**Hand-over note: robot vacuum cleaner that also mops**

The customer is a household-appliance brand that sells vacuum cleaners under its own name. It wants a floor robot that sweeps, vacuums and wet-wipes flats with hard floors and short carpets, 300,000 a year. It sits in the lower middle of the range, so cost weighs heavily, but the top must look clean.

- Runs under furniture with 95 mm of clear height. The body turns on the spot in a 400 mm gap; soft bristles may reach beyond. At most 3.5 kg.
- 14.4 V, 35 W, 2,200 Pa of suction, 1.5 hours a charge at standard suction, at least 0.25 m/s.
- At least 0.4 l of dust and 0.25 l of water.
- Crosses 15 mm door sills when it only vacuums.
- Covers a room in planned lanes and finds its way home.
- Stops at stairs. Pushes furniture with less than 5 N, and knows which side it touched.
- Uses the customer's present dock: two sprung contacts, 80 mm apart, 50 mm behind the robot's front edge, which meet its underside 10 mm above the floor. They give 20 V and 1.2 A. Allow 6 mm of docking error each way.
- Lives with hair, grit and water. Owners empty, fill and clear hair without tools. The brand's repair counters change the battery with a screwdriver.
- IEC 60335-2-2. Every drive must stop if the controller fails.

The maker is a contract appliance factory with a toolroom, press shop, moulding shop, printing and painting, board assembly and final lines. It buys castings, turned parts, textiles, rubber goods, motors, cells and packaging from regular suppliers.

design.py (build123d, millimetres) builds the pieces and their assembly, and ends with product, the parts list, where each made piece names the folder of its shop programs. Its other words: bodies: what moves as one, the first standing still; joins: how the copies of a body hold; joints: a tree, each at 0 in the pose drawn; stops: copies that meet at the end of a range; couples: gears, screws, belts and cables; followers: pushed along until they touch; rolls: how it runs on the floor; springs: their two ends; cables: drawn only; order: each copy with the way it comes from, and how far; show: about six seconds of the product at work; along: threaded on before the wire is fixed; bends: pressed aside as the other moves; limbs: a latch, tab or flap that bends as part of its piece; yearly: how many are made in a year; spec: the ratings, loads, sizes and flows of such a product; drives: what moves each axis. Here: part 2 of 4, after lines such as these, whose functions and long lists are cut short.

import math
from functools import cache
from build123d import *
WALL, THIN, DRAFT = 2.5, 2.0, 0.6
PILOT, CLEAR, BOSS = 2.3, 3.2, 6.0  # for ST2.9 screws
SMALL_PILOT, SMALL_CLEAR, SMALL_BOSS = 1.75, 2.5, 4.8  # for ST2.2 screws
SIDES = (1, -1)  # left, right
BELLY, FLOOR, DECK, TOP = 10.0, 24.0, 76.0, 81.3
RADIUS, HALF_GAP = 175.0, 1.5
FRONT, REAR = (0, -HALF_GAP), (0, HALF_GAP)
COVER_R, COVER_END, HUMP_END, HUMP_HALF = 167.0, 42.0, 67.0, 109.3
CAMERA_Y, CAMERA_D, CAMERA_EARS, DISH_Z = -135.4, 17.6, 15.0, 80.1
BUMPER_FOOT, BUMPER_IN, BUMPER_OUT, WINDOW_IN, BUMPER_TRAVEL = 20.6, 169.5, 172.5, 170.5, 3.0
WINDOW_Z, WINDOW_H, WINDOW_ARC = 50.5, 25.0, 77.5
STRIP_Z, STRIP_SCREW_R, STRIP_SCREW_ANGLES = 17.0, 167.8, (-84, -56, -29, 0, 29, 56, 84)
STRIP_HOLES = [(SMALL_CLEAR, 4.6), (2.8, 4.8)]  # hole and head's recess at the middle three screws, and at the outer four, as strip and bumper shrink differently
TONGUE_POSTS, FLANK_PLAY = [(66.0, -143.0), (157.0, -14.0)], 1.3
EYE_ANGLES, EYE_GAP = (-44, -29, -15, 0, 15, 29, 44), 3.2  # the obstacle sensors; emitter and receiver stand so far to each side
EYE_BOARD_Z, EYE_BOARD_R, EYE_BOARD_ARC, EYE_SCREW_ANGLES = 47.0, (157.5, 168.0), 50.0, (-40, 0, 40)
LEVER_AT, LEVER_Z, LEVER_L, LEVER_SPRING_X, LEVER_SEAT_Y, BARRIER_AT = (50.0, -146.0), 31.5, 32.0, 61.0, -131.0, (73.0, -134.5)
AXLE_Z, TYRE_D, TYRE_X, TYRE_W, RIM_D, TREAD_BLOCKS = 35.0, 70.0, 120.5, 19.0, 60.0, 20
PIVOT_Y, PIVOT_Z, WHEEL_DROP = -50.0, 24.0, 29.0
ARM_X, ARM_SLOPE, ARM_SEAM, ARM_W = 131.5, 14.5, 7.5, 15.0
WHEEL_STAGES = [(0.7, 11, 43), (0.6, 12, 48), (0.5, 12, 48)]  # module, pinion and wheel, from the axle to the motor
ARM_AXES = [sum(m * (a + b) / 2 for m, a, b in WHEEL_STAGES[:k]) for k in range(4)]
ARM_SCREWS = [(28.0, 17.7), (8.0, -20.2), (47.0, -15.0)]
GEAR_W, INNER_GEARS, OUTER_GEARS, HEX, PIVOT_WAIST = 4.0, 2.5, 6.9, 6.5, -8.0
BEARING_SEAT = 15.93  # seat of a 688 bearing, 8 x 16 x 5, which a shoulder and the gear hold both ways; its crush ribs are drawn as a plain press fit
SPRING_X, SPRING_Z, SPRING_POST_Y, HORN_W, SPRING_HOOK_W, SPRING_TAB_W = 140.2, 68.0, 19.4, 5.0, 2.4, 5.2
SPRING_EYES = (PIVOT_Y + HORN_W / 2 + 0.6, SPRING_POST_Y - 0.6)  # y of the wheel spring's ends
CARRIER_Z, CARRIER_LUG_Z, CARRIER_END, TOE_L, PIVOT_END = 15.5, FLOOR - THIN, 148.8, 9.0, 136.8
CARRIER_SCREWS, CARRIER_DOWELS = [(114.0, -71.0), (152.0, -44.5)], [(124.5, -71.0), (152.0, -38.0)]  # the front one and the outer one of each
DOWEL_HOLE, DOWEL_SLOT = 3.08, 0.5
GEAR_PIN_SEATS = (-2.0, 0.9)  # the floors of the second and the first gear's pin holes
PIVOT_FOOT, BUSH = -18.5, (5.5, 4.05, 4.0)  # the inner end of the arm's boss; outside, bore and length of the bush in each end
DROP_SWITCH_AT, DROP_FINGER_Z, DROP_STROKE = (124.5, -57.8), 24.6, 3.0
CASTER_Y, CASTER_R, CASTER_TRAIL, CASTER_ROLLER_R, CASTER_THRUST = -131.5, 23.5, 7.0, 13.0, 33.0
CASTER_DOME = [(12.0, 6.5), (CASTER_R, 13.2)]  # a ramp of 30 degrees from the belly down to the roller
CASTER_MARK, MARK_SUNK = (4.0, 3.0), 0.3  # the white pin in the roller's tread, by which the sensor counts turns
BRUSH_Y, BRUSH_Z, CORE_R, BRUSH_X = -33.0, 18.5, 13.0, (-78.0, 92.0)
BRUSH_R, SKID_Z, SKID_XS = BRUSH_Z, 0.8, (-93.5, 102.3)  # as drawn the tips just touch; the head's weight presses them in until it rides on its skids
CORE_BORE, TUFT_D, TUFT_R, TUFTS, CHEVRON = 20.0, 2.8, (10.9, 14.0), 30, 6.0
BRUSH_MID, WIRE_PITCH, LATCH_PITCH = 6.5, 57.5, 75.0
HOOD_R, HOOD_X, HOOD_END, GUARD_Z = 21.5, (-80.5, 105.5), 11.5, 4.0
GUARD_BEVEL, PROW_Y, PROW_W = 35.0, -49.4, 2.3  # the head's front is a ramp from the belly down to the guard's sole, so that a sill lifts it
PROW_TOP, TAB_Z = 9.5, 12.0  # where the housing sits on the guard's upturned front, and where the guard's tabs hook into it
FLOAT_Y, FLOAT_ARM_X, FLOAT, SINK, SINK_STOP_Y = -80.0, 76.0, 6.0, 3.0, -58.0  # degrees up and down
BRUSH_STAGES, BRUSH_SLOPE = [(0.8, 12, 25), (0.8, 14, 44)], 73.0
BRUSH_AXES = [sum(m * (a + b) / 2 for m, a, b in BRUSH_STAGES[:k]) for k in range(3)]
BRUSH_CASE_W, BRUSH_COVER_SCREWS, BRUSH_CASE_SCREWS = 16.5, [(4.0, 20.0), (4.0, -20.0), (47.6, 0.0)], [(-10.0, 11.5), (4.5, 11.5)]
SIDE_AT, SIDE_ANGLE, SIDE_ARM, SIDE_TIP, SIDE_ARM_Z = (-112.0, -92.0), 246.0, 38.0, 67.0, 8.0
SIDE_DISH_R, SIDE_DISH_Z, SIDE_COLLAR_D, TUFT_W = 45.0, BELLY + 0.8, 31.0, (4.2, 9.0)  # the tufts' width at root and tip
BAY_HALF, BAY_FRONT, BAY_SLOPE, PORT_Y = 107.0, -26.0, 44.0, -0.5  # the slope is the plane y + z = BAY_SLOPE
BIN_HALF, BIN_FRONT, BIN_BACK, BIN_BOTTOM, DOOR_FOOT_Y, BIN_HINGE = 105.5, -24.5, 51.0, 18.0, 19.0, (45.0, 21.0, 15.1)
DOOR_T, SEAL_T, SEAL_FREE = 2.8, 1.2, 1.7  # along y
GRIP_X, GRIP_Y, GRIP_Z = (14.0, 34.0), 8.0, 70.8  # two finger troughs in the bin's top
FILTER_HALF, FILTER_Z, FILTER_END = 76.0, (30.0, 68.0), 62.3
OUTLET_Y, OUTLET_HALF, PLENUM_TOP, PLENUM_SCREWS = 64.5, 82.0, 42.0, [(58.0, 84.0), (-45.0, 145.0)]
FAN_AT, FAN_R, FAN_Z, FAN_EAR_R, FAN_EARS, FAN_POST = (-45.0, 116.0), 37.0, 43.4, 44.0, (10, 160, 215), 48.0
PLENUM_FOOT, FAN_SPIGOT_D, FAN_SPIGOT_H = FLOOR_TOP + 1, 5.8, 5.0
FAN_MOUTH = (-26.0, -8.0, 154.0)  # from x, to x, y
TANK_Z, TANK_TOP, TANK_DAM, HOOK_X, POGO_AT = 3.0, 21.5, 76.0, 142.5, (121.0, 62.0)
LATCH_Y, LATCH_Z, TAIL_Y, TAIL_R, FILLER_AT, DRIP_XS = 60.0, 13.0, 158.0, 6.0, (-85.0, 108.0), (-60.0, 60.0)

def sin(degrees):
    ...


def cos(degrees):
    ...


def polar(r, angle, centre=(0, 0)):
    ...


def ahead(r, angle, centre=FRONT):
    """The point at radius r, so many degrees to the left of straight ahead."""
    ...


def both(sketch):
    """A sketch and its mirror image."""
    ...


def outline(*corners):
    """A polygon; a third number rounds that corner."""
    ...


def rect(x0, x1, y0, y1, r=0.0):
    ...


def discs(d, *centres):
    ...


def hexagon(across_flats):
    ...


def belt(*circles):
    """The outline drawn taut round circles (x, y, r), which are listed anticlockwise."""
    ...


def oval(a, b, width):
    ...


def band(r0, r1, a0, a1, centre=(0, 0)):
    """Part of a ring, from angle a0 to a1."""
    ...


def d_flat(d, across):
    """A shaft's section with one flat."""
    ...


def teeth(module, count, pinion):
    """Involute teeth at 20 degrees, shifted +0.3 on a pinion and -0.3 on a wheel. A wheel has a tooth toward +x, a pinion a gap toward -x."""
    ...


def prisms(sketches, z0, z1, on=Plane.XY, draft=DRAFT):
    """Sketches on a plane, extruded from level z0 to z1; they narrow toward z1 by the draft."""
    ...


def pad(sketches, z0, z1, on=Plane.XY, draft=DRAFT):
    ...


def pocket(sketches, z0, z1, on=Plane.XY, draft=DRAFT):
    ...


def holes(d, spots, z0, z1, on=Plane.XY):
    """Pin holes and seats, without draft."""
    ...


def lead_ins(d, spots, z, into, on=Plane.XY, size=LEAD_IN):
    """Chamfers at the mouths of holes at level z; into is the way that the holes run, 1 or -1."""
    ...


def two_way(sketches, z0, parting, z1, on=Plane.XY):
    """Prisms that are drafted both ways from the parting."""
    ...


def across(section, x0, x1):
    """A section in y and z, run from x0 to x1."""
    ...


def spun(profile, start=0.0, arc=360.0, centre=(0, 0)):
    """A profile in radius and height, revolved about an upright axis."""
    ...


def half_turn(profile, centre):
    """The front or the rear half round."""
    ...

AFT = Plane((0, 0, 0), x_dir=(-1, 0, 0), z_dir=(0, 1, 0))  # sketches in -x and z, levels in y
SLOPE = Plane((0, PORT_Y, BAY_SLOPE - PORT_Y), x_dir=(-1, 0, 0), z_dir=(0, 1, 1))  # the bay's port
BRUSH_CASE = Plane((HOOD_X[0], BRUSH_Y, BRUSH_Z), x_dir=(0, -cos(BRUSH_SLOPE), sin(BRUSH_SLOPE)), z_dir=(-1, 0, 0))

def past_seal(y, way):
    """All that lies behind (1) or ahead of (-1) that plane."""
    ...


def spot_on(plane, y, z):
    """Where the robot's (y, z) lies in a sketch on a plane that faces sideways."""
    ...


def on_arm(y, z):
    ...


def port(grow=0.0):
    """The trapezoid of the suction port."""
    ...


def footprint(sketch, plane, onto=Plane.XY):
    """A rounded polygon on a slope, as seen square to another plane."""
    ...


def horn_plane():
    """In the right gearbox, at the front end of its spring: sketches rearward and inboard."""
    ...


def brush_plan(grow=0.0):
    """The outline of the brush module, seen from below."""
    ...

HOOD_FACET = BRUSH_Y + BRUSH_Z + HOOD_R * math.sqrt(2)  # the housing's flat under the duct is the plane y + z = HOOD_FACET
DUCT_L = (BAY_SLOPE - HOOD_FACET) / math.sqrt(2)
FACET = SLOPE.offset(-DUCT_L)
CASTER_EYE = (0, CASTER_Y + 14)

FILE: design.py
def make_camera_ring():
    with BuildPart() as ring:
        add(spun(outline((5, 0), (CAMERA_D / 2, 0), (CAMERA_D / 2, 1.3), (5.6, 1.3), (5, 0.9))))
    return ring.part


# ================================================================ bumper

EYE_SCREWS = [ahead(sum(EYE_BOARD_R) / 2, a) for a in EYE_SCREW_ANGLES]
STRIP_SCREWS = [ahead(STRIP_SCREW_R, a) for a in STRIP_SCREW_ANGLES]


def window_shape(grow, r0, r1, flare=7):
    """The window with its round ends, as a body between two radii; it widens outward."""
    half = lambda r: WINDOW_H / 2 + grow + (r - BUMPER_OUT) * sin(flare)
    strip = spun(outline((r0, WINDOW_Z - half(r0)), (r1, WINDOW_Z - half(r1)), (r1, WINDOW_Z + half(r1)), (r0, WINDOW_Z + half(r0))), 270 - WINDOW_ARC, 2 * WINDOW_ARC, FRONT)
    end = Solid.revolve(outline((r0, 0), (r1, 0), (r1, half(r1)), (r0, half(r0))).face(), 180, Axis.X)
    return strip.fuse(*(Pos(*FRONT, WINDOW_Z) * Rot(0, 0, 270 + side * WINDOW_ARC) * Rot(-side * 90, 0, 0) * end for side in SIDES))


def rubbing_bed(grow):
    """The room that the rubbing strip takes; its ends slant, and are rounded at the top."""
    profile = outline((173.2, BUMPER_FOOT + 0.9 - grow), (177, BUMPER_FOOT + 0.3 - grow), (177, 31.6 + grow), (173.2, 31 + grow))
    ends = across(outline((-200, 15), (-25 + grow, 15), (-30 + grow, 31.8 + grow, 5), (-200, 31.8 + grow)), -200, 200)
    return half_turn(profile, FRONT) & ends


def make_bumper():
    profile = outline((165.2, BUMPER_FOOT), (173.7, BUMPER_FOOT), (174.2, 31.8), (BUMPER_OUT, 36.5, 4), (BUMPER_OUT, 69, 22), (167.8, 80, 2), (163.6, 80.7, 0.4), (163.4, 78.6), (165.8, 78),
                      (BUMPER_IN, 68.5, 19), (BUMPER_IN, 25.7), (165.2, 25.1))
    with BuildPart() as bumper:
        add(half_turn(profile, FRONT))
        add(rubbing_bed(0.05), mode=Mode.SUBTRACT)
        add(window_shape(0, 168, 176) & half_turn(rect(WINDOW_IN, 178, 30, 70), FRONT), mode=Mode.SUBTRACT)
        add(window_shape(-1.8, 168, 174), mode=Mode.SUBTRACT)  # the window is glued on the ledge that stays
        holes(SMALL_PILOT, STRIP_SCREWS, BUMPER_FOOT, BUMPER_FOOT + 6)
    return bumper.part


def make_window():
    within = half_turn(rect(100, WINDOW_IN + 1, 30, 70), FRONT)
    with BuildPart() as window:
        add(window_shape(-0.1, 168, 176) & half_turn(rect(WINDOW_IN + 0.02, BUMPER_OUT, 30, 70), FRONT))
        # three lugs carry the sensor board
        add([prisms(rect(-x - 2.4, -x + 2.4, EYE_BOARD_Z - 5.4, EYE_BOARD_Z + 0.15), y - 16, y + 3.5, AFT)[0] & within for x, y in EYE_SCREWS])
        holes(SMALL_PILOT, EYE_SCREWS, EYE_BOARD_Z + 1, EYE_BOARD_Z - 6)
    return window.part


def make_rubbing_strip():
    with BuildPart() as strip:
        add(half_turn(outline((173.25, 20), (RADIUS - 0.4, 20), (RADIUS, 23, 3), (RADIUS, 29, 3), (174.2, 32), (173.25, 32)), FRONT))
        add(rubbing_bed(0), mode=Mode.INTERSECT)
    return strip.part


def make_bumper_strip():
    screws, ramp = STRIP_SCREWS, [(169.3, STRIP_Z), (173.4, BUMPER_FOOT - 0.6)]
    (fx, fy), (sx, sy) = TONGUE_POSTS
    tongues = both(oval((fx, fy - 16), (fx, fy), 12) & discs(334, FRONT)) + both(rect(sx - 7, 168, sy - 10, sy + 7, 3))
    slot = lambda x, y, inboard, outboard: rect(x - 2.5 - inboard, x + 2.5 + outboard, y - 2.5 - BUMPER_TRAVEL, y + 2.5, 2)
    with BuildPart() as strip:
        add(half_turn(outline((164.6, STRIP_Z), *ramp, (173.39, BUMPER_FOOT), (164.6, BUMPER_FOOT), (164.5, STRIP_Z + THIN)), FRONT))
        # Slotted tongues ride on posts of the chassis and end the bumper's travel. The front slots guide it, the wide ones at the flanks let it swing:
        # a knock from one side turns it on the far front post, and works only the near lever.
        pad(tongues, STRIP_Z, STRIP_Z + 2.2, draft=0)
        pocket(both(slot(fx, fy, 0.15, 0.6)) + both(slot(sx, sy, FLANK_PLAY + 0.15, FLANK_PLAY + 0.15)), STRIP_Z, BUMPER_FOOT, draft=0)
        for spots, (clear, recess) in zip((screws[2:5], screws[:2] + screws[5:]), STRIP_HOLES):
            holes(recess, spots, STRIP_Z, STRIP_Z + 1.9)
            holes(clear, spots, STRIP_Z, BUMPER_FOOT)
    return strip.part


@cache
def make_eye_hood():
    """Two black cells over an emitter and its receiver. Their front edge bears on the window, so that its reflection doesn't reach the receiver.."""
    half, depth = 2 * EYE_GAP + 0.6, 5.2
    with BuildPart() as hood:
        pad(rect(-half, half, 0, depth), 0, 4, draft=0)
        pocket(both(rect(0.5, half - 1, 0, depth)), 0, 3, draft=0)
    return hood.part


LEVER_NOSE_R = BUMPER_IN - math.hypot(LEVER_AT[0] + LEVER_L, LEVER_AT[1] + HALF_GAP)


@cache
def make_bumper_lever():
    """About its post."""
    flag, tip, peg = BARRIER_AT[0] - LEVER_AT[0], BARRIER_AT[1] - LEVER_AT[1] - 1.1, LEVER_SPRING_X - LEVER_AT[0]
    with BuildPart() as lever:
        add(two_way(discs(9.5) + rect(0, LEVER_L, -1, 2.5) + discs(2 * LEVER_NOSE_R, (LEVER_L, 0)), -3.5, 0, 3.5))
        pad(rect(flag, flag + 1.2, 2, tip), -1.2, 1.2, draft=0)
        pad(discs(3.6, (-peg, 0)), 2, 5.5, AFT, draft=3)
        holes(5.8, [(0, 0)], -4, 4)
        holes(LEVER_NOSE_R, [(LEVER_L, 0)], -4, 4)
    return lever.part


def arm_outline(grow):
    out, second, first, motor = ((s, 0, r + grow) for s, r in zip(ARM_AXES, (16.2, 15.5, 13.1, 9.5)))
    return belt(out, second, first, motor, first, second)


def arm_ears(d):
    return [oval((s, t), (s, t * 0.6), d) for s, t in ARM_SCREWS]


def make_gearbox(side):
    """The inner half of a wheel arm: it carries the motor, the wheel's bearing and the pivot."""
    pivot, gear_pins, motor = on_arm(PIVOT_Y, PIVOT_Z), [(s, 0) for s in ARM_AXES[1:3]], ARM_AXES[3]
    toe = outline(*(on_arm(PIVOT_Y + y, PIVOT_Z + z) for y, z in ((0, -1.5), (TOE_L, -1.5), (TOE_L, 1.5), (0, 1.5))))
    # the finger holds the drop switch down until the wheel hangs by 18 mm
    tip, root = DROP_SWITCH_AT[1] - 1.2, PIVOT_Y - 2.5
    finger = outline(*(on_arm(y, DROP_FINGER_Z + z) for y, z in ((tip, -0.07), (root, -0.07), (root, 2.4), (tip, 2.4))))
    with BuildPart() as box:
        pad(arm_outline(1.8) + arm_ears(5.2), 0, ARM_SEAM)
        pad(belt((*pivot, 4.5), (motor - 5, -6, 8)) + toe + finger, 0, WALL, draft=0)
        pad(discs(9, pivot) + toe, 0, PIVOT_FOOT)
        pad(finger, 0, -10)
        pad(discs(20), 0, -4.7)
        pad(discs(5, gear_pins[0]), 0, GEAR_PIN_SEATS[0] - 1, draft=0)
        pocket(arm_outline(0.1), ARM_SEAM, THIN)
        for pin, top, seat in zip(gear_pins, (INNER_GEARS - 0.3, INNER_GEARS + GEAR_W - THIN - 0.3), GEAR_PIN_SEATS):
            pad(discs(5, pin), THIN, top, draft=0)
            holes(2, [pin], top, seat)
            lead_ins(2, [pin], top, -1, size=0.3)
        holes(BEARING_SEAT, [(0, 0)], THIN, -3.2)
        lead_ins(BEARING_SEAT, [(0, 0)], THIN, -1)
        holes(13.5, [(0, 0)], 0, -5)
        for mouth, into in ((PIVOT_FOOT, 1), (WALL, -1)):
            pocket(discs(4.6, pivot), mouth, PIVOT_WAIST)
            holes(BUSH[0] - 0.05, [pivot], mouth, mouth + into * BUSH[2])
            pocket(discs(BUSH[0] + 0.4, pivot), mouth, mouth + into * 1.3, draft=9)
        holes(6.2, [(motor, 0)], 0, THIN)
        holes(2.3, [(motor, 7), (motor, -7)], 0, THIN)
        holes(SMALL_PILOT, ARM_SCREWS, ARM_SEAM, 1)
        if side > 0:
            mirror(about=Plane.XZ, mode=Mode.REPLACE)
    return box.part


def make_gearbox_cover(side):
    """The outer half, with the horn on which the spring pulls."""
    gear_pins, floor = [(s, 0) for s in ARM_AXES[1:3]], ARM_W - THIN
    horn = outline(*(on_arm(PIVOT_Y + y, z) for y, z in ((-HORN_W / 2, 56), (HORN_W / 2, 56), (HORN_W / 2, SPRING_Z + 3), (-HORN_W / 2, SPRING_Z + 3))))
    with BuildPart() as cover:
        pad(arm_outline(1.7), ARM_SEAM, ARM_W)
        fillet(cover.edges().group_by(Axis.Z)[-1], 1.6)
        pad(arm_ears(5.1), ARM_SEAM, ARM_SEAM + THIN, draft=0)
        pad(horn, ARM_SEAM, ARM_SEAM + 4)
        # a finger reaches past the spring's upright eye and turns in through it
        finger = outline((-1.5, -2.5), (2.8, -2.5), (2.9, 0.9), (1.8, 2), (0.72, 2), (0.68, -0.45), (-1.5, -0.45))
        pad(finger, -SPRING_HOOK_W / 2, SPRING_HOOK_W / 2, horn_plane(), draft=0)
        pocket(arm_outline(0.1), ARM_SEAM, floor)
        pad(discs(5, *gear_pins), floor, OUTER_GEARS + GEAR_W + 0.4, draft=0)
        pad(discs(7), floor, INNER_GEARS + GEAR_W + 0.7)
        pad(discs(3.6, (ARM_AXES[3], 0)), floor, INNER_GEARS + GEAR_W + 0.6)  # keeps the pinion on its shaft
        holes(2.05, gear_pins, OUTER_GEARS, ARM_W - 0.9)
        lead_ins(2.05, gear_pins, OUTER_GEARS + GEAR_W + 0.4, 1, size=0.5)
        holes(4.2, [(0, 0)], 0, floor)
        lead_ins(4.2, [(0, 0)], INNER_GEARS + GEAR_W + 0.7, 1)
        holes(SMALL_CLEAR, ARM_SCREWS, ARM_SEAM, ARM_W)
        if side > 0:
            mirror(about=Plane.XZ, mode=Mode.REPLACE)
    return cover.part


def make_left_gearbox():
    return make_gearbox(1)


def make_right_gearbox():
    return make_gearbox(-1)


def make_left_gearbox_cover():
    return make_gearbox_cover(1)


def make_right_gearbox_cover():
    return make_gearbox_cover(-1)


def make_cluster(wheel, pinion, bore, width, reach, hub):
    """A wheel with a webbed rim from z = 0 down, and the next stage's pinion from z = 0 up."""
    with BuildPart() as gear:
        pad(teeth(wheel[0], wheel[2], False), 0, -width, draft=0)
        pad(teeth(pinion[0], pinion[1], True), 0, reach, draft=0)
        pocket(discs(wheel[0] * (wheel[2] - 3.1) - 3.2), -width, -THIN, draft=0)
        pad(discs(bore + 3.4), -THIN, -hub, draft=0)
        holes(bore + 0.15, [(0, 0)], -width - 1, reach)
        lead_ins(bore + 0.15, [(0, 0)], -hub, 1, size=0.3)
        lead_ins(bore + 0.15, [(0, 0)], reach, -1, size=0.3)
    return gear.part


@cache
def make_first_gear():
    return make_cluster(WHEEL_STAGES[2], WHEEL_STAGES[1], 2, GEAR_W, GEAR_W + 0.7, THIN + 0.2)


@cache
def make_second_gear():
    return make_cluster(WHEEL_STAGES[1], WHEEL_STAGES[0], 2, GEAR_W, GEAR_W + 0.6, GEAR_W + 0.2)


def make_pinion(stage, shaft, width):
    with BuildPart() as pinion:
        pad(teeth(stage[0], stage[1], True), 0, width, draft=0)
        pocket(d_flat(shaft - 0.04, shaft - 0.44), 0, width, draft=0)
        lead_ins(shaft - 0.8, [(0, 0)], 0, 1, size=0.7)
    return pinion.part


@cache
def make_wheel_pinion():
    return make_pinion(WHEEL_STAGES[2], 2, GEAR_W + 0.1)

@cache
def make_axle_gear():
    """The last wheel, with the sleeve that runs in the bearing and the hexagon that drives the hub."""
    module, _, count = WHEEL_STAGES[0]
    with BuildPart() as gear:
        pad(teeth(module, count, False), INNER_GEARS, INNER_GEARS + GEAR_W, draft=0)
        pocket(discs(24.5) - discs(8), INNER_GEARS + GEAR_W, INNER_GEARS + THIN, draft=0)
        pad(discs(6), INNER_GEARS + GEAR_W, INNER_GEARS + GEAR_W + 0.5, draft=0)
        pad(discs(4), INNER_GEARS + GEAR_W, ARM_W - 2.5)
        pad(discs(10.4), INNER_GEARS, 1.8, draft=0)
        pad(discs(8.04), 1.8, -2.7, draft=0)
        pad(discs(8.04), -2.7, -3.1, draft=30)
        pad(hexagon(HEX), -3.1, -13)
        pocket(discs(PILOT + 0.15), -13, INNER_GEARS + THIN)
    return gear.part


HUB_WEB = -TYRE_W / 2 + WALL


def hub_rim():
    """The hub's outside, with six keys for the tyre."""
    keyed = discs(RIM_D) + [Rot(0, 0, a) * rect(RIM_D / 2 - 1, RIM_D / 2 + 1, -1.5, 1.5) for a in range(30, 360, 60)]
    return two_way(keyed, -TYRE_W / 2, HUB_WEB - WALL / 2, TYRE_W / 2)


@cache
def make_hub():
    """z runs outboard from the tyre's middle; the inboard face is a plain disc."""
    half, seat = TYRE_W / 2, ARM_X - TYRE_X - 3.2
    with BuildPart() as hub:
        add(hub_rim())
        pocket(discs(RIM_D - 5), half, HUB_WEB)
        pad(discs(11) + [Rot(0, 0, a) * rect(0, RIM_D / 2 - 2, -0.9, 0.9) for a in range(0, 360, 60)], HUB_WEB, 4.5)
        pad(discs(10.5), 4.5, seat)
        pocket(hexagon(HEX + 0.1), seat + 0.1, -2)
        pocket(hexagon(HEX + 0.9), seat, seat - 0.5, draft=42)
        pocket(discs(6.4), -half, -5)
        holes(CLEAR, [(0, 0)], -6, 0)
    return hub.part


@cache
def make_tyre():
    """Moulded onto its hub, so that both wheels have the same diameter."""
    step, r = 360 / TREAD_BLOCKS, TYRE_D / 2
    with BuildPart() as tyre:
        add(two_way(discs(TYRE_D - 4), -TYRE_W / 2, 0, TYRE_W / 2))
        for side in SIDES:
            start = -0.31 * step if side > 0 else 0.19 * step
            pad([band(r - 3, r, start + k * step, start + (k + 0.62) * step) for k in range(TREAD_BLOCKS)], 0, side * TYRE_W / 2)
        add(hub_rim(), mode=Mode.SUBTRACT)
    return tyre.part


def make_carrier(side):
    """Holds the arm's pivot pin and the drop switch. It bridges the well and bears on the floor at both sides of the pivot; a rib ends the wheel's drop."""
    top, stop = CARRIER_Z + THIN, PIVOT_Z - TOE_L * sin(WHEEL_DROP) - 1.5 * cos(WHEEL_DROP)
    ear = outline((PIVOT_Y - 7, top - 1), (PIVOT_Y + 6, top - 1), (PIVOT_Y + 4, PIVOT_Z + 4.5, 3.6), (PIVOT_Y - 4, PIVOT_Z + 4.5, 3.6))
    (lug_x, screw_y), (_, dowel_y), pivot = CARRIER_SCREWS[1], CARRIER_DOWELS[1], [(PIVOT_Y, PIVOT_Z)]
    with BuildPart() as carrier:
        pad(outline((109.9, -75.5, 3), (131.3, -75.5, 3), (131.3, -62), (138, -57.5), (138, -47), (CARRIER_END, -44.6), (CARRIER_END, -41.5), (107.2, -41.5), (107.2, -57.5), (109.9, -60)), CARRIER_Z, top, draft=0)
        add([across(ear, 100, 150) & p for p in prisms([rect(109.95, 112.9, -60, -40), rect(134.2, 137.95, -60, -40)], top, 30)])
        pad([rect(107.25, 111, PIVOT_Y + way * 3.5, PIVOT_Y + way * 6) for way in SIDES] + [rect(135, CARRIER_END, -44.5, -41.6)], top, FLOOR)
        pad(rect(CARRIER_END, lug_x + 3.7, screw_y - 3.7, dowel_y + 3.7, 2) + rect(CARRIER_END - 2, lug_x, -44.4, -41.7), CARRIER_LUG_Z, FLOOR, draft=0)
        pad(rect(113.5, 131, PIVOT_Y + 5.5, PIVOT_Y + 8.3), top, stop, draft=0)
        pad([rect(DROP_SWITCH_AT[0] + way * 4.1, DROP_SWITCH_AT[0] + way * 5.9, -66, PIVOT_Y - 5.5) for way in SIDES], top, FLOOR - 1.5)
        pad(Pos(*DROP_SWITCH_AT) * (rect(-5, 5, -4.4, 4) - rect(-4.1, 4.1, -2.8, 2.5)), top, top + 1.7, draft=0)
        for screw, z in zip(CARRIER_SCREWS, (CARRIER_Z, CARRIER_LUG_Z)):
            holes(CLEAR, [screw], z, z + THIN)
        # the front dowel stands in a round hole, the outer one in a short slot that points at it
        front, outer = CARRIER_DOWELS
        way = math.degrees(math.atan2(outer[1] - front[1], outer[0] - front[0]))
        holes(DOWEL_HOLE, [front], CARRIER_Z, top)
        pocket(oval(polar(-DOWEL_SLOT / 2, way, outer), polar(DOWEL_SLOT / 2, way, outer), DOWEL_HOLE), CARRIER_LUG_Z, FLOOR, draft=0)
        holes(4, pivot, 105, PIVOT_END, Plane.YZ)
        lead_ins(4, pivot, 109.95, 1, Plane.YZ)
        if side < 0:
            mirror(about=Plane.YZ, mode=Mode.REPLACE)
    return carrier.part


def make_left_carrier():
    return make_carrier(1)


def make_right_carrier():
    return make_carrier(-1)


def make_coil(outer, wire, length):
    # a coil spring is drawn as its envelope at the fitted length
    with BuildPart() as coil:
        pad(discs(outer) - discs(outer - 2 * wire), 0, length, draft=0)
    return coil.part


WHEEL_SPRING = (7.3, 0.7, round(SPRING_EYES[1] - SPRING_EYES[0], 1))  # outside, wire, fitted length
LEVER_SPRING = (5.0, 0.5, LEVER_SEAT_Y - LEVER_AT[1] - 2.5)
LATCH_SPRING = (5.0, 0.4, 8.0)


@cache
def make_wheel_spring():
    return make_coil(*WHEEL_SPRING)


@cache
def make_lever_spring():
    return make_coil(*LEVER_SPRING)


@cache
def make_latch_spring():
    return make_coil(*LATCH_SPRING)


# ================================================================ caster

CASTER_AXLE = 32.0


def make_caster_body():
    room = lambda g: rect(-12.6 - g, 12.6 + g, CASTER_TRAIL - 13.7 - g, CASTER_TRAIL + 13.7 + g, 7.5 + g)
    roof = 2 * CASTER_ROLLER_R + 1
    (r0, z0), (r1, z1) = CASTER_DOME
    dome, axle = spun(outline((0, z0), (r0, z0, 8), (r1 - 0.05, z1, 2), (r1, 17), (r1, 19), (0, 19))), [(CASTER_TRAIL, CASTER_ROLLER_R)]
    with BuildPart() as body:
        add(dome)
        pad(discs(2 * CASTER_R + 5), 17, 19, draft=0)  # the bottom cover's collar keeps this flange in
        add(spun(outline((0, z0 + THIN), (r0 - 0.5, z0 + THIN, 6), (r1 - 1.9, z1 + 1.2), (r1 - 1.8, 19), (0, 19))), mode=Mode.SUBTRACT)
        add([wall & dome for wall in prisms(room(2.2) + rect(-17.2, 0, CASTER_TRAIL - 2.7, CASTER_TRAIL + 2.7), z0, 16)])
        pad(room(2.1), 16, roof + THIN)
        pad(discs(8.5), roof + THIN, CASTER_THRUST)
        pocket(room(0.2), z0, roof)
        holes(4, [(0, 0)], CASTER_THRUST, roof + 1)
        lead_ins(4, [(0, 0)], CASTER_THRUST, -1)
        holes(4, [(0, CASTER_EYE[1] - CASTER_Y)], roof, roof + THIN)
        holes(3, axle, -CASTER_AXLE / 2, 15, Plane.YZ)
        holes(3.6, axle, 14.5, 30, Plane.YZ)
        lead_ins(3, axle, 14.5, -1, Plane.YZ, 0.3)
    return body.part


def make_caster_roller():
    r, half = CASTER_ROLLER_R, 12.0
    with BuildPart() as roller:
        with BuildSketch(Plane.XZ):
            with BuildLine():
                ThreePointArc((r - 4, -half), (r, 0), (r - 4, half))
                Polyline((r - 4, half), (r - 5.3, half), (r - 5.1, 1), (3.3, 1), (3.1, half + 0.4), (1.72, half + 0.4), (1.58, 0), (1.72, -half - 0.4), (3.1, -half - 0.4),
                         (3.3, -1), (r - 5.1, -1), (r - 5.3, -half), (r - 4, -half))
            make_face()
        revolve(axis=Axis.Z)
        holes(CASTER_MARK[0], [(0, 0)], r + 1, r - MARK_SUNK - CASTER_MARK[1], Plane.YZ)
    return roller.part


# ================================================================ main brush

FRAME_GROW, DUCT_FLANGE = 4.5, 1.2
FRAME_HALF = port(FRAME_GROW).bounding_box().max.X


def on_prow(z, behind=0.0):
    """The (y, z) of the head's front ramp at level z, or of a point so far behind it."""
    return PROW_Y + behind - (z - GUARD_Z) * sin(GUARD_BEVEL) / cos(GUARD_BEVEL), z


def prow(play=0.0):
    """The guard's upturned front, with so much play behind it."""
    return across(outline(on_prow(GUARD_Z), on_prow(GUARD_Z, PROW_W + play), on_prow(PROW_TOP, PROW_W + play), on_prow(PROW_TOP)), -120, 120)


def ahead_of_prow():
    return across(outline(on_prow(0), on_prow(TAB_Z), (-60, TAB_Z), (-60, 0)), -120, 120)


def make_brush_housing():
    x0, x1 = HOOD_X
    inner_r, inner_facet, foot = HOOD_R - THIN, HOOD_FACET - THIN * math.sqrt(2), GUARD_Z + THIN
    section = lambda r, facet, shelf, end, lean: outline(
        (BRUSH_Y - r + lean, foot), (BRUSH_Y - r, BRUSH_Z), (BRUSH_Y - r + 0.2, BRUSH_Z + r, r - 0.5), (facet - BRUSH_Z - r, BRUSH_Z + r),
        (facet - shelf, shelf), (end, shelf), (end, min(shelf, BRUSH_Z) - 0.5), (end - lean, foot))
    plan = lambda g: outline((x0 + g, -60), (93 - g, -60), (93 - g / 2, -54.6 + g), (x1 - g, -47 + g / 2), (x1 - g, 20), (x0 + g, 20))
    with BuildPart() as housing:
        hood = across(section(HOOD_R, HOOD_FACET, BRUSH_Z + 1, HOOD_END, 0.2), x0, 120)
        add([hood & p for p in two_way(plan(0) + rect(x0 - 3, x0 + 1, -60, 20), foot, BRUSH_Z, 45)])
        add(across(section(inner_r, inner_facet, BRUSH_Z - 1, HOOD_END - THIN, -0.2), -90, 120) & prisms(plan(THIN - 0.2), foot, 45)[0], mode=Mode.SUBTRACT)
        add([prow(0.2), ahead_of_prow()], mode=Mode.SUBTRACT)
        # the wall behind the roller, the rib over the end bearing and two screw bosses
        pad(rect(x0 + 1, x1 - 1, -7.3, -5.3), BRUSH_Z + 2.2, foot)
        pad(rect(96.8, x1 - 1, BRUSH_Y - 1.2, BRUSH_Y + 1.2), BRUSH_Z + inner_r + 0.5, BRUSH_Z + 6)
        pad([rect(x0 + 1, x0 + 8, y - 2.3, y + 2.3) for y, _ in BRUSH_CASE_SCREWS], BRUSH_Z + 0.5, 9)
        add(prisms(rect(x0 + 1, x0 + 8, -12.3, -7), 27, BRUSH_Z + 0.5)[0] & hood)
        # arms and trunnions on which it floats
        add(two_way(both(rect(FLOAT_ARM_X - 2, FLOAT_ARM_X + 2, FLOAT_Y - 3, BRUSH_Y - HOOD_R + 1)), BRUSH_Z - 3, BRUSH_Z, BRUSH_Z + 2.8))
        for side in SIDES:
            pad(discs(4.9, (FLOAT_Y, BRUSH_Z)), side * FLOAT_ARM_X, side * (FLOAT_ARM_X + 6.2), Plane.YZ, draft=0)
        # suction mouth between two ribs that locate the duct's frame, latch windows, and holes for the gear case
        add([rib & across(outline((-13, 27), (-7, 21), (-6, 24.5), (-11, 29.5)), -60, 60) for rib in prisms(both(rect(FRAME_HALF + 0.1, FRAME_HALF + 1.7, -11, -7)), 20, 30)])
        pocket(footprint(port(-2.2), FACET), 50, BRUSH_Z + 1.6, draft=0)
        pocket([rect(BRUSH_MID + side * (LATCH_PITCH / 2 - 1.5), BRUSH_MID + side * (LATCH_PITCH / 2 + 1.5), -1, 8) for side in SIDES], BRUSH_Z + 1, BRUSH_Z - 1, draft=0)
        pocket([rect(-x - 4, -x + 4, TAB_Z, TAB_Z + 2.5) for x in WIRE_XS], -57, -51, AFT, draft=0)
        holes(19.35, [(BRUSH_Y, BRUSH_Z)], x0, x0 + 3, Plane.YZ)
        holes(SMALL_PILOT, BRUSH_CASE_SCREWS, x0, x0 + 6, Plane.YZ)
    return housing.part


WIRE_XS = [BRUSH_MID + side * WIRE_PITCH / 2 for side in SIDES]


def brush_case_outline(grow):
    out, cluster, motor = ((s, 0, r + grow) for s, r in zip(BRUSH_AXES, (10.9, 18.7, 10.8)))
    return belt(out, cluster, motor, cluster)


def brush_case_ears():
    return [oval((s, t), (s + 4, t * 0.6), 5) for s, t in BRUSH_COVER_SCREWS[:2]]


def make_brush_gear_case():
    screws, pin, motor = [spot_on(BRUSH_CASE, *s) for s in BRUSH_CASE_SCREWS], [(BRUSH_AXES[1], 0)], BRUSH_AXES[2]
    with BuildPart() as case:
        pad(outline(*((*spot_on(BRUSH_CASE, y, z), 2) for y, z in ((-30, 8), (8, 8), (8, 15), (-26, 28)))), 0, THIN, draft=0)
        pad(brush_case_outline(1.55) + brush_case_ears(), 0, BRUSH_CASE_W)
        pocket(brush_case_outline(0.05) - discs(5, BRUSH_COVER_SCREWS[2]), BRUSH_CASE_W, THIN)
        pad(discs(19), -THIN, 4.2, draft=0)
        pad(discs(6.5, *pin), THIN, 4.7, draft=0)
        holes(BEARING_SEAT, [(0, 0)], 4.2, -0.8)
        holes(13.5, [(0, 0)], 0, -THIN)
        holes(3, pin, 1.4, 5)
        lead_ins(3, pin, 4.7, -1)
        lead_ins(BEARING_SEAT, [(0, 0)], 4.2, -1)
        holes(10.2, [(motor, 0)], 0, THIN)
        holes(2.8, [(motor, 8), (motor, -8)], 0, THIN)
        holes(SMALL_CLEAR, screws, 0, THIN)
        pocket(discs(SMALL_PILOT + 0.05, *BRUSH_COVER_SCREWS), BRUSH_CASE_W, THIN, draft=0.7)
    return case.part


def make_brush_gear_cover():
    pin = [(BRUSH_AXES[1], 0)]
    with BuildPart() as cover:
        pad(brush_case_outline(1.4) + brush_case_ears(), 0, THIN, draft=0)
        pad(brush_case_outline(-0.1) - brush_case_outline(-1.1) - rect(BRUSH_AXES[0] + 2, 60, -30, 30), 0, -1, draft=0)
        pad(discs(6.5, *pin), 0, -0.6, draft=0)
        holes(3.05, pin, -1, 1)
        lead_ins(3.05, pin, -0.6, 1)
        holes(SMALL_CLEAR, BRUSH_COVER_SCREWS, 0, THIN)
    return cover.part


def make_brush_pinion():
    return make_pinion(BRUSH_STAGES[1], 2.3, 4.5)


def make_brush_cluster():
    return make_cluster(BRUSH_STAGES[1], BRUSH_STAGES[0], 3, 5, 5.6, 5.2)


def make_brush_drive():
    """The last gear."""
    module, _, count = BRUSH_STAGES[0]
    with BuildPart() as gear:
        pad(teeth(module, count, False), 5.2, 10, draft=0)
        pocket(discs(14) - discs(8), 10, 7.5, draft=0)
        pad(discs(10.4), 5.2, 4.2, draft=0)
        pad(discs(8.04), 4.2, -0.4, draft=0)
        pad(discs(8.04), -0.4, -0.8, draft=30)
        pad(hexagon(HEX), -0.8, -6)
        pad(hexagon(HEX - 0.11), -6, -6.5, draft=40)
        pocket(discs(3.4), 10, -4.5)
    return gear.part


def chevron(width, x0, x1):
    """A shallow V along the roller, seen square to it. Its ends meet the floor first, so that it sweeps the dirt to the middle."""
    mid, swing = (x0 + x1) / 2, CHEVRON
    return outline((x0, -swing + width / 2), (mid, swing + width / 2, 150), (x1, -swing + width / 2), (x1, -swing - width / 2), (mid, swing - width / 2, 150), (x0, -swing - width / 2))


def roller_envelope():
    """What bristles and blades sweep: notched where the guard's wires cross."""
    notches = [p for x in sorted(WIRE_XS) for p in ((x - 1.5, BRUSH_R), (x - 1.5, 14.5), (x + 1.5, 14.5), (x + 1.5, BRUSH_R))]
    return Solid.revolve(outline((-90, 0), (-90, BRUSH_R), *notches, (100, BRUSH_R), (100, 0)).face(), 360, Axis.X)


ROW_X = (BRUSH_X[0] + 2, BRUSH_X[1] - 4)
GROOVE_R = CORE_R - 1.2


def tuft_spots():
    """The tufts of one row, evenly spaced along the V."""
    x0, x1 = ROW_X
    with BuildLine() as line:
        FilletPolyline((x0, -CHEVRON), ((x0 + x1) / 2, CHEVRON), (x1, -CHEVRON), radius=150)
    return [tuple(line.wire().position_at((k + 1) / (TUFTS + 1)))[:2] for k in range(TUFTS)]


def core_rod(r):
    return prisms(discs(2 * r), BRUSH_X[0], BRUSH_X[1] - 1.5, Plane.YZ, draft=0)[0]


def core_bore():
    return prisms(discs(CORE_BORE), BRUSH_X[1] - 1.5, BRUSH_X[0] + 4, Plane.YZ)[0]


def blade_groove():
    return prisms(chevron(4.6, *ROW_X), 5, 20, draft=0)[0] - core_rod(GROOVE_R)


def tuft_roots(d):
    """What stands in the blind holes of one row."""
    return [root - core_rod(TUFT_R[0]) for root in prisms(discs(d, *tuft_spots()), TUFT_R[1] + 0.5, 7)]


def make_roller():
    """About the x axis: a hollow core with two ribs that take the tufts, and two grooves into which the blades are moulded."""
    rib = prisms(chevron(5, *ROW_X), 9, 20, draft=0)[0] & core_rod(TUFT_R[1])
    with BuildPart() as roller:
        add([core_rod(CORE_R), rib, Rot(180, 0, 0) * rib])
        add([Rot(a, 0, 0) * blade_groove() for a in (90, 270)], mode=Mode.SUBTRACT)
        add(core_bore(), mode=Mode.SUBTRACT)
        add([Rot(a, 0, 0) * root for root in tuft_roots(TUFT_D) for a in (0, 180)], mode=Mode.SUBTRACT)
        add(Plane((BRUSH_X[0], 0, 0), x_dir=BRUSH_CASE.x_dir, z_dir=(1, 0, 0)).location * prisms(hexagon(HEX + 0.2), 0, 4)[0], mode=Mode.SUBTRACT)
    return roller.part


@cache
def make_blade():
    """The second shot of the roller: its foot fills the groove and fuses with the core."""
    with BuildPart() as blade:
        add(prisms(chevron(2.2, ROW_X[0] + 0.1, ROW_X[1] - 0.1), 9.5, 20, draft=2)[0] & roller_envelope())
        add(core_rod(GROOVE_R + 0.5), mode=Mode.SUBTRACT)
        add(blade_groove() & core_rod(CORE_R))
    return blade.part


@cache
def make_bristle_row():
    """Each tuft is doubled round a wire anchor and driven into its hole; above the rib they spread into one band."""
    with BuildPart() as row:
        add(prisms(chevron(5, ROW_X[0] + 0.1, ROW_X[1] - 0.1), 5, 20, draft=0)[0] & roller_envelope())
        add(core_rod(TUFT_R[1] + 0.1), mode=Mode.SUBTRACT)
        add(tuft_roots(TUFT_D + 0.04))
    return row.part


def make_roller_cap():
    """Welded into the core's open end."""
    with BuildPart() as cap:
        pad(discs(2 * CORE_R), 0, 1.5, draft=0)
        pad(discs(CORE_BORE - 0.05), 0, -6, draft=0.8)
        pocket(discs(CORE_BORE - 2.7) - discs(6.2), -6, 0, draft=2)
        holes(3, [(0, 0)], 1.5, -4.5)
        lead_ins(3, [(0, 0)], 1.5, -1)
    return cap.part


def make_end_bearing():
    """A plain block that pulls off the idle pin.."""
    with BuildPart() as block:
        pad(rect(-6, 6, -6, 6, 2), 6.5, 0)
        pocket(rect(-4.7, 4.7, -4.7, 4.7, 1) - discs(6), 0, 5)
        holes(3.15, [(0, 0)], 0, 6.5)
        lead_ins(3.15, [(0, 0)], 0, 1, size=0.3)
    return block.part


GUARD_OPENING = (BRUSH_X[0] - 0.5, BRUSH_X[1], -47.0, -13.5)
WIRE_YS, WIRE_D, WIRE_LEG, WIRE_BEND, LATCH_LEAN = (-48.3, -16.7), 0.8, 3.4, 1.2, 0.17
LIP_KEY = (2.4, 3.8)


def guard_latches():
    """Each latch's side and the x of its arm's outer face."""
    return [(side, BRUSH_MID + side * (LATCH_PITCH / 2 + 1.4)) for side in SIDES]


def make_guard():
    top, shelf = GUARD_Z + THIN, BRUSH_Z + 1
    x0, x1, y0, y1 = GUARD_OPENING
    with BuildPart() as guard:
        pad(brush_plan(), top, GUARD_Z, draft=GUARD_BEVEL)
        add(prow() & prisms(brush_plan(), top, PROW_TOP, draft=0)[0])
        pad(rect(-102, -100.9, -45, HOOD_END) + rect(-102, -81, HOOD_END - 1.3, HOOD_END), top, top + 3, draft=0)
        pad(rect(BRUSH_MID - 3, BRUSH_MID + 3, HOOD_END, 13), top, top - 1.2, draft=0)  # the gate's land
        pocket(rect(*GUARD_OPENING, 1.5), GUARD_Z, top, draft=0)
        # the ramp that lifts dirt toward the duct, and the cradle of the end bearing
        add(across(outline((y1, top - 0.5), (y1 + 3.6, top - 0.5), (y1 + 3.5, top + 3), (y1 + 0.1, top + 3)), x0 + 10, x1 - 1.5))
        add(across(outline((y1 - 0.1, GUARD_Z + 0.4), (y1 + 2.7, top + 3.1), (y1 - 0.1, top + 3.1)), x0 + 1.5, x1 - 1.5), mode=Mode.SUBTRACT)
        pad([rect(x - 1.6, x + 1.6, WIRE_YS[1] - 1.5, y1 + 2, 0.8) for x in WIRE_XS], GUARD_Z, top, draft=0)
        cradle = rect(93.5, 100.6, BRUSH_Y - 7.8, BRUSH_Y + 7.8)
        pad(cradle, top, BRUSH_Z + 2)
        pocket(rect(92, 99.2, BRUSH_Y - 6.3, BRUSH_Y + 6.3), BRUSH_Z + 2, BRUSH_Z - 6.05)
        pocket(rect(95.2, 98.9, BRUSH_Y - 6, BRUSH_Y + 6), GUARD_Z, BRUSH_Z - 8)
        # two latches, squeezed toward each other to free the guard
        for side, x in guard_latches():
            pocket(rect(x - side * LATCH_LEAN, x + side * 17, -3, 10, 0.8), GUARD_Z, top, draft=0)
            arm = outline(*((-(x + side * dx), z) for dx, z in ((-LATCH_LEAN, top), (-LATCH_LEAN, GUARD_Z + 1), (-1.7, GUARD_Z + 1), (-1.2, shelf + 2.5),
                                                                     (-0.3, shelf + 2.5), (0.7, shelf + 0.5), (0.7, shelf), (0, shelf))))
            add(prisms(arm, -3, 10, AFT, draft=0)[0] & prisms(rect(x - 5, x + 5, -0.6, 7.6), GUARD_Z, 25)[0])
        # two tabs hook into the housing's front wall
        tab = outline((-52.5, PROW_TOP), (-51.1, PROW_TOP), (-51.6, TAB_Z + 2), (-52.4, TAB_Z + 2), (-53.3, TAB_Z + 0.5), (-53.3, TAB_Z), (-52.55, TAB_Z))
        add([across(tab, x - 3.5, x + 3.5) for x in WIRE_XS])
        pocket([rect(x - 3.5, x + 3.5, -55, -52.5) for x in WIRE_XS], GUARD_Z, PROW_TOP, draft=0)
        # a skid under each end, a pad round each wire's front leg, the seams of the end plates, and the groove that keys the lip
        skid = across(outline((BRUSH_Y - 13, GUARD_Z), (BRUSH_Y - 4, SKID_Z, 10), (BRUSH_Y + 5, SKID_Z, 10), (BRUSH_Y + 14, GUARD_Z)), -120, 120)
        add([skid & rib for rib in prisms([rect(x - 1, x + 1, -60, 0) for x in SKID_XS], GUARD_Z, 0, draft=3)])
        pad([rect(x - 7, x + 7, -51.5, y0 - 0.1, 1) for x in WIRE_XS], GUARD_Z, GUARD_Z - 0.5, draft=30)
        add(ahead_of_prow(), mode=Mode.SUBTRACT)
        pocket([rect(x - 0.5, x + 0.5, -55, 14) for x in (x0 - 0.8, x1 + 0.8)], GUARD_Z, GUARD_Z + 0.3, draft=0)
        pocket(rect(BRUSH_X[0] - 0.1, BRUSH_X[1] + 0.1, y1 + LIP_KEY[0], y1 + LIP_KEY[1]), GUARD_Z, GUARD_Z + 1, draft=0)
        # slots beside the opening, and holes for the wires
        pocket([rect(-85.5, -80.5, -26, 1, 0.8), rect(94.5, 99.5, -23, 1, 0.8)], GUARD_Z, top, draft=0)
        holes(WIRE_D + 0.05, [(x, y) for x in WIRE_XS for y in WIRE_YS], GUARD_Z - 1, top + 1)
    return guard.part


@cache
def make_guard_wire():
    span, leg, bend = WIRE_YS[1] - WIRE_YS[0], WIRE_LEG, WIRE_BEND
    with BuildPart() as wire:
        with BuildLine():
            FilletPolyline((0, 0, leg), (0, 0, 0), (0, span, 0), (0, span, leg), radius=bend)
        with BuildSketch(Plane.XY.offset(leg)):
            Circle(WIRE_D / 2)
        sweep()
    return wire.part


LIP_SECTION = [(0, 0), (-4.1, 0.3 - GUARD_Z), (-4, -GUARD_Z), (-3.4, -GUARD_Z), (0.3, -0.8), (5.5, -0.8), (5.5, 0), (LIP_KEY[1], 0), (LIP_KEY[1], 1), (LIP_KEY[0], 1), (LIP_KEY[0], 0)]
LIP_L = BRUSH_X[1] - BRUSH_X[0]


def make_guard_lip():
    """It slopes forward to the floor like a dustpan's edge, and leads grit onto the guard's ramp."""
    with BuildPart() as lip:
        add(across(outline(*LIP_SECTION), 0, LIP_L))
    return lip.part


DUCT_CUFF, DUCT_WEB = -4.8, 0.45  # the cuff's lower end; half the folds' wall, measured across the duct
DUCT_FOLDS = [(DUCT_CUFF, 1.1), (-6.8, 1.1), (-9.3, -1.7), (-11.8, 1.1), (-14.3, -1.7), (-16.8, 1.1), (DUCT_FLANGE - DUCT_L, 1.1)]  # level, and how far outside the port


def make_duct():
    """A bellows with a wall of 0.6, which lets the brush float. Its flange is clamped on the housing, and its cuff sits behind the barb of the inlet gasket."""
    with BuildPart() as duct:
        for half, mode in ((DUCT_WEB, Mode.ADD), (-DUCT_WEB, Mode.SUBTRACT)):
            loft([Plane.XY.offset(z) * port(grow + half) for z, grow in DUCT_FOLDS], ruled=True, mode=mode)
        pad(port(1.1 + DUCT_WEB) - port(-0.1), DUCT_CUFF, -WALL, draft=0)
        pad(port(FRAME_GROW - 1.1) - port(1.1 - DUCT_WEB), -DUCT_L, DUCT_FLANGE - DUCT_L, draft=0)
    return duct.part


def make_duct_frame():
    """Welded on the brush housing, it squeezes the duct's flange by a fifth.."""
    with BuildPart() as frame:
        pad(port(FRAME_GROW) - port(1.7), 0, 2.4, draft=0)
        pocket(port(FRAME_GROW - 1), 0, 0.8 * DUCT_FLANGE, draft=0)
    return frame.part


def make_inlet_gasket():
    """Inside its studded rim a thin lip folds over against the bin's door. Its barbed neck is pushed from the bay through the port into the duct."""
    rim, bore = port(4.8).face().outer_wire(), port(-1)
    with BuildPart() as gasket:
        pad(port(7) - port(2.4), 0, 1.7, draft=0)
        pad(port(3), 0, 0.9, draft=0)
        pad(port(1.2) - port(0.6), 0.9, 2.9, draft=0)
        pad(port(1.6), 0, -WALL, draft=0)
        pad(port(0.1), -WALL, DUCT_CUFF, draft=0)
        loft([Plane.XY.offset(z) * port(grow) for z, grow in ((DUCT_CUFF, 0.55), (DUCT_CUFF - 1.7, -0.35))], ruled=True)
        pocket(bore, 0.9, DUCT_CUFF - 2, draft=0)
        pad(discs(2.2, *(tuple(rim.position_at(k / 28))[:2] for k in range(28))), 1.7, 2.2, draft=20)
    return gasket.part


# ================================================================ side brush

def make_side_brush():
    arms = [Rot(0, 0, a) for a in (0, 120, 240)]
    with BuildPart() as brush:
        add(spun(outline((0, 4.5), (6, 4.5, 6), (13, SIDE_ARM_Z - 1, 2), (13, 11.8), (0, 11.8))))
        pocket(discs(22) - discs(9.5), 11.8, 8.8, draft=0)
        pad([turn * outline((11.5, -4), (20, -2.9), (SIDE_ARM, -2.9), (SIDE_ARM, 2.9), (20, 2.9), (11.5, 4)) for turn in arms], SIDE_ARM_Z - 1.4, SIDE_ARM_Z + 1.4, draft=0)
        pocket(rect(-2.55, 2.55, -2.55, 2.55), 11.8, 8.8, draft=0)
        # the lip that stays between these holes and the square snaps over the shaft's stud
        holes(5.6, [(0, 0)], 4, 8)
        holes(3, [(0, 0)], 4, 9)
        pocket([turn * rect(SIDE_ARM - 6, SIDE_ARM, -TUFT_W[0] / 2, TUFT_W[0] / 2) for turn in arms], SIDE_ARM_Z - 0.6, SIDE_ARM_Z + 0.6, draft=0)
    return brush.part


def tuft_line(dz):
    """How a tuft droops to the floor, in radius and height."""
    return [(SIDE_ARM - 6, SIDE_ARM_Z + dz), (SIDE_ARM + 3.5 + dz / 3, SIDE_ARM_Z + dz, 9 + dz), (SIDE_TIP - 8 + dz / 3, 0.05 + dz, 12 - dz), (SIDE_TIP, 2 + dz)]


@cache
def make_tuft():
    """A flat bundle of bristles, which fans out toward its tip."""
    root, tip = (w / 2 for w in TUFT_W)
    edge = [(SIDE_ARM - 7, root), (SIDE_ARM + 4, root), (SIDE_TIP + 1, tip)]
    with BuildPart() as tuft:
        pad(outline(*tuft_line(-0.6), *tuft_line(0.6)[::-1]), -tip, tip, Plane.XZ, draft=0)
        add(prisms(outline(*edge, *((r, -w) for r, w in edge[::-1])), -2, BELLY, draft=0), mode=Mode.INTERSECT)
    return tuft.part


# ================================================================ bin and air path

def door_line(shift):
    """The door's outer face in y and z, or a face so much further back."""
    slope = BAY_SLOPE + 2.3 * math.sqrt(2)
    return [(BIN_FRONT + shift, 90), (BIN_FRONT + shift, slope - BIN_FRONT), (DOOR_FOOT_Y + shift, slope - DOOR_FOOT_Y), (DOOR_FOOT_Y + shift, 0)]


def door_layer(front, back):
    return across(outline(*door_line(front), *door_line(back)[::-1]), -120, 120)


def bin_tube(inset, draft=DRAFT):
    """The bin's walls narrow toward its back."""
    return prisms(rect(-BIN_HALF + inset, BIN_HALF - inset, BIN_BOTTOM - 0.5 + inset, DECK - inset, 4.5 - inset), BIN_FRONT, BIN_BACK - inset, AFT, draft)[0]


BIN_RIM = DOOR_T + SEAL_T
LATCH_TIP, LATCH_ROOT, LATCH_WINDOW = -27.5, -9.0, (-7.3, 7.3, BIN_FRONT + 0.1, -19.0)
DOOR_PIN_SEAT = 6.0


def grip_troughs(grow):
    """They run out through the bin's back, so that its mould needs no slide for them."""
    return prisms(both(rect(GRIP_X[0] - grow, GRIP_X[1] + grow, GRIP_Z - grow, DECK + 8, 2 + grow)), BIN_BACK + 1, GRIP_Y - grow, AFT)

def make_bin():
    hx, hy, hz = BIN_HINGE
    (z0, z1), rim = FILTER_Z, BIN_FRONT + BIN_RIM
    foot = outline((hy - 2.6, hz - 2.6, 2.5), (hy + 8, hz - 2.5), (hy + 16, BIN_BOTTOM + 1), (hy + 2.2, BIN_BOTTOM + 1), (hy + 2.1, hz + 2.6), (hy - 2.6, hz + 2.6, 2.5))
    with BuildPart() as body:
        add(bin_tube(0) & door_layer(BIN_RIM, 100))
        pad(rect(-FILTER_HALF - 2.2, FILTER_HALF + 2.2, z0 - 2.2, z1 + 2.2, 3), BIN_BACK, FILTER_END + 2, AFT)
        add(past_seal(FILTER_END, 1), mode=Mode.SUBTRACT)
        add([across(foot, side * hx + way * 4.2, side * hx + way * 7) for side in SIDES for way in SIDES])
        # the latch is a springy tongue that reaches forward over the door; its window takes the door's barb
        tongue = outline((rim, DECK - 1), (rim, DECK), (LATCH_ROOT, DECK + 0.2), (LATCH_ROOT, DECK + 0.8), (LATCH_TIP, DECK + 1.05), (LATCH_TIP, DECK + 2.2), (rim + 0.3, DECK + 2.3),
                         (LATCH_ROOT + 3, DECK + 2.1), (LATCH_ROOT + 5, DECK - 1))
        add([across(tongue, -20, 20) & p for p in two_way(rect(-11, 11, DECK - 5, DECK + 5), LATCH_TIP - 1, rim + 0.3, LATCH_ROOT + 6, AFT)])
        pocket(rect(*LATCH_WINDOW), DECK + 3, DECK + 0.5, draft=0)
        # The bin is lifted by the ridge between two finger troughs, well behind the latch
        add(bin_tube(THIN) - grip_troughs(THIN), mode=Mode.SUBTRACT)
        add(grip_troughs(0), mode=Mode.SUBTRACT)
        pad(both(rect(GRIP_X[0] - 1.8, GRIP_X[0] + 2.4, DECK - 2, DECK - 0.4, 0.6)), GRIP_Y - 1, BIN_BACK - 1, AFT)
        pocket(rect(-FILTER_HALF - 0.1, FILTER_HALF + 0.1, z0 - 0.1, z1 + 0.1, 1), FILTER_END + 2, BIN_BACK, AFT)
        pocket([rect(x, x + 34.5, z0 + 3, z1 - 3, 1) for x in (-72, -35.5, 1, 37.5)], BIN_BACK, BIN_BACK - THIN - 0.1, AFT, draft=0)
        for side in SIDES:
            holes(2, [(hy, hz)], side * (hx - DOOR_PIN_SEAT), side * (hx + 8), Plane.YZ)
            lead_ins(2, [(hy, hz)], side * (hx + 7), -side, Plane.YZ, 0.3)
    return body.part


def make_bin_door():
    hx, hy, hz = BIN_HINGE
    with BuildPart() as door:
        add(bin_tube(0) & door_layer(0, DOOR_T))
        knuckle = discs(4.4, (hy, hz)) + rect(DOOR_FOOT_Y, DOOR_FOOT_Y + DOOR_T, hz, BIN_BOTTOM + 1)
        add([across(knuckle, side * hx - 4, side * hx + 4) for side in SIDES])
        pocket([rect(side * hx + way * 4, side * hx + way * 7.3, 10, hz + 2.9) for side in SIDES for way in SIDES], 15, 25, AFT, draft=0)
        barb = outline((BIN_FRONT + 0.2, DECK - 1), (BIN_FRONT + 0.2, DECK + 1.75), (BIN_FRONT + 0.8, DECK + 1.75), (BIN_FRONT + DOOR_T, DECK + 0.5), (BIN_FRONT + DOOR_T, DECK - 1))
        add(across(barb, -7, 7))
        pocket(footprint(port(), SLOPE.offset(2.3), AFT), -20, 15, AFT, draft=0)
        holes(2.2, [(hy, hz)], -hx - 5, hx + 5, Plane.YZ)
    return door.part


def make_bin_seal():
    """Foam tape round the bin's rim."""
    with BuildPart() as seal:
        add(bin_tube(0) & door_layer(BIN_RIM - SEAL_FREE, BIN_RIM))
        add(bin_tube(THIN), mode=Mode.SUBTRACT)
    return seal.part


def plenum_plan(grow):
    return belt((-64, 74, 6 + grow), (36, 74, 6 + grow), (*FAN_AT, 22 + grow))


def plenum_mouth(grow):
    g = grow
    return outline((-OUTLET_HALF - g, OUTLET_Y - 4), (OUTLET_HALF + g, OUTLET_Y - 4), (OUTLET_HALF + g, 74 + g), (45, 78 + g), (-OUTLET_HALF - g, 78 + g, 3 + g))


def make_plenum():
    """The hood that leads the air from the filter down and under the blower.."""
    z0, z1 = FILTER_Z
    with BuildPart() as plenum:
        pad(plenum_mouth(0), PLENUM_FOOT, z1 + 4)
        pad(plenum_plan(THIN), PLENUM_FOOT, PLENUM_TOP)
        # lugs sit on bosses of the chassis
        pad([oval((x, y), (x, y - 6), 11) for x, y in PLENUM_SCREWS], PLENUM_FOOT, 36)
        add(past_seal(OUTLET_Y, -1), mode=Mode.SUBTRACT)
        add(prisms(plenum_mouth(-THIN), PLENUM_FOOT, z1 + 2)[0] & past_seal(OUTLET_Y + THIN, 1), mode=Mode.SUBTRACT)
        pocket(plenum_plan(0), PLENUM_FOOT, PLENUM_TOP - THIN)
        pocket([oval((x, y), (x, y - reach), 7.4) for (x, y), reach in zip(PLENUM_SCREWS, (3.6, 1.2))], PLENUM_FOOT, 34)
        holes(CLEAR, PLENUM_SCREWS, 34, 36)
        holes(32, [FAN_AT], PLENUM_TOP - THIN, PLENUM_TOP)
        pocket(rect(-FILTER_HALF + 4, FILTER_HALF - 4, z0 + 4, z1 - 4, 3), OUTLET_Y - 2, OUTLET_Y + 3.2, AFT, draft=0)
    return plenum.part


def make_plenum_pad():
    """Foam between the hood's foot and the floor.."""
    with BuildPart() as sheet:
        pad((plenum_mouth(0) + plenum_plan(THIN + 1)) & rect(-100, 100, OUTLET_Y, 200), 0, 1.5, draft=0)
    return sheet.part


def filter_gasket_outline():
    half = (FILTER_Z[1] - FILTER_Z[0]) / 2
    return rect(-FILTER_HALF - 2, FILTER_HALF + 2, -half - 2, half + 2, 3) - rect(-FILTER_HALF + 4, FILTER_HALF - 4, -half + 4, half - 4, 3)


def make_filter_gasket():
    with BuildPart() as gasket:
        pad(filter_gasket_outline(), 0, 3, draft=0)
    return gasket.part


def make_fan_gasket():
    with BuildPart() as gasket:
        pad(discs(44) - discs(32), 0, 2, draft=0)
    return gasket.part


def make_exhaust():
    """A rubber sleeve from the blower's mouth to the grille.."""
    w = (FAN_MOUTH[1] - FAN_MOUTH[0]) / 2
    with BuildPart() as sleeve:
        pad(rect(-w - 1.6, w + 1.6, -11.6, 11.6, 2) - rect(-w + 0.3, w - 0.3, -9.7, 9.7, 0.4), 0, 15, draft=0)
    return sleeve.part


# ================================================================ water tank

def tank_plan(inset):
    i = inset
    front = outline((-200, COVER_END + 0.5 + i), (-118.8 - i, COVER_END + 0.5 + i), (-111.6 - i * 0.75, HUMP_END + 0.6 + i), (111.6 + i * 0.75, HUMP_END + 0.6 + i),
                    (118.8 + i, COVER_END + 0.5 + i), (200, COVER_END + 0.5 + i), (200, 200), (-200, 200))
    return discs(2 * (RADIUS - i), REAR) & front


def latch_oval(grow=0.0):
    return oval((LATCH_Y - 8, LATCH_Z), (LATCH_Y + 8, LATCH_Z), 12 + 2 * grow)


TANK_FLOOR = TANK_Z + THIN
LATCH_X, LATCH_POST_X, LATCH_BAR_Y, TAIL_Z, PUMP_Y = 134.0, 150.0, 63.0, TAIL_R, 85.0
LATCH_BAR_W, LATCH_GUIDE_X, LATCH_PLAY, CLAW_FRONT, CLAW_RAMP = 9.0, 137.0, 0.2, 47.8, 20.0  # the ramp is in degrees to the tank's way in
NAIL_ROOM = 8.0  # the filler's seat runs on past one end of the plug, so that a fingernail can lift it
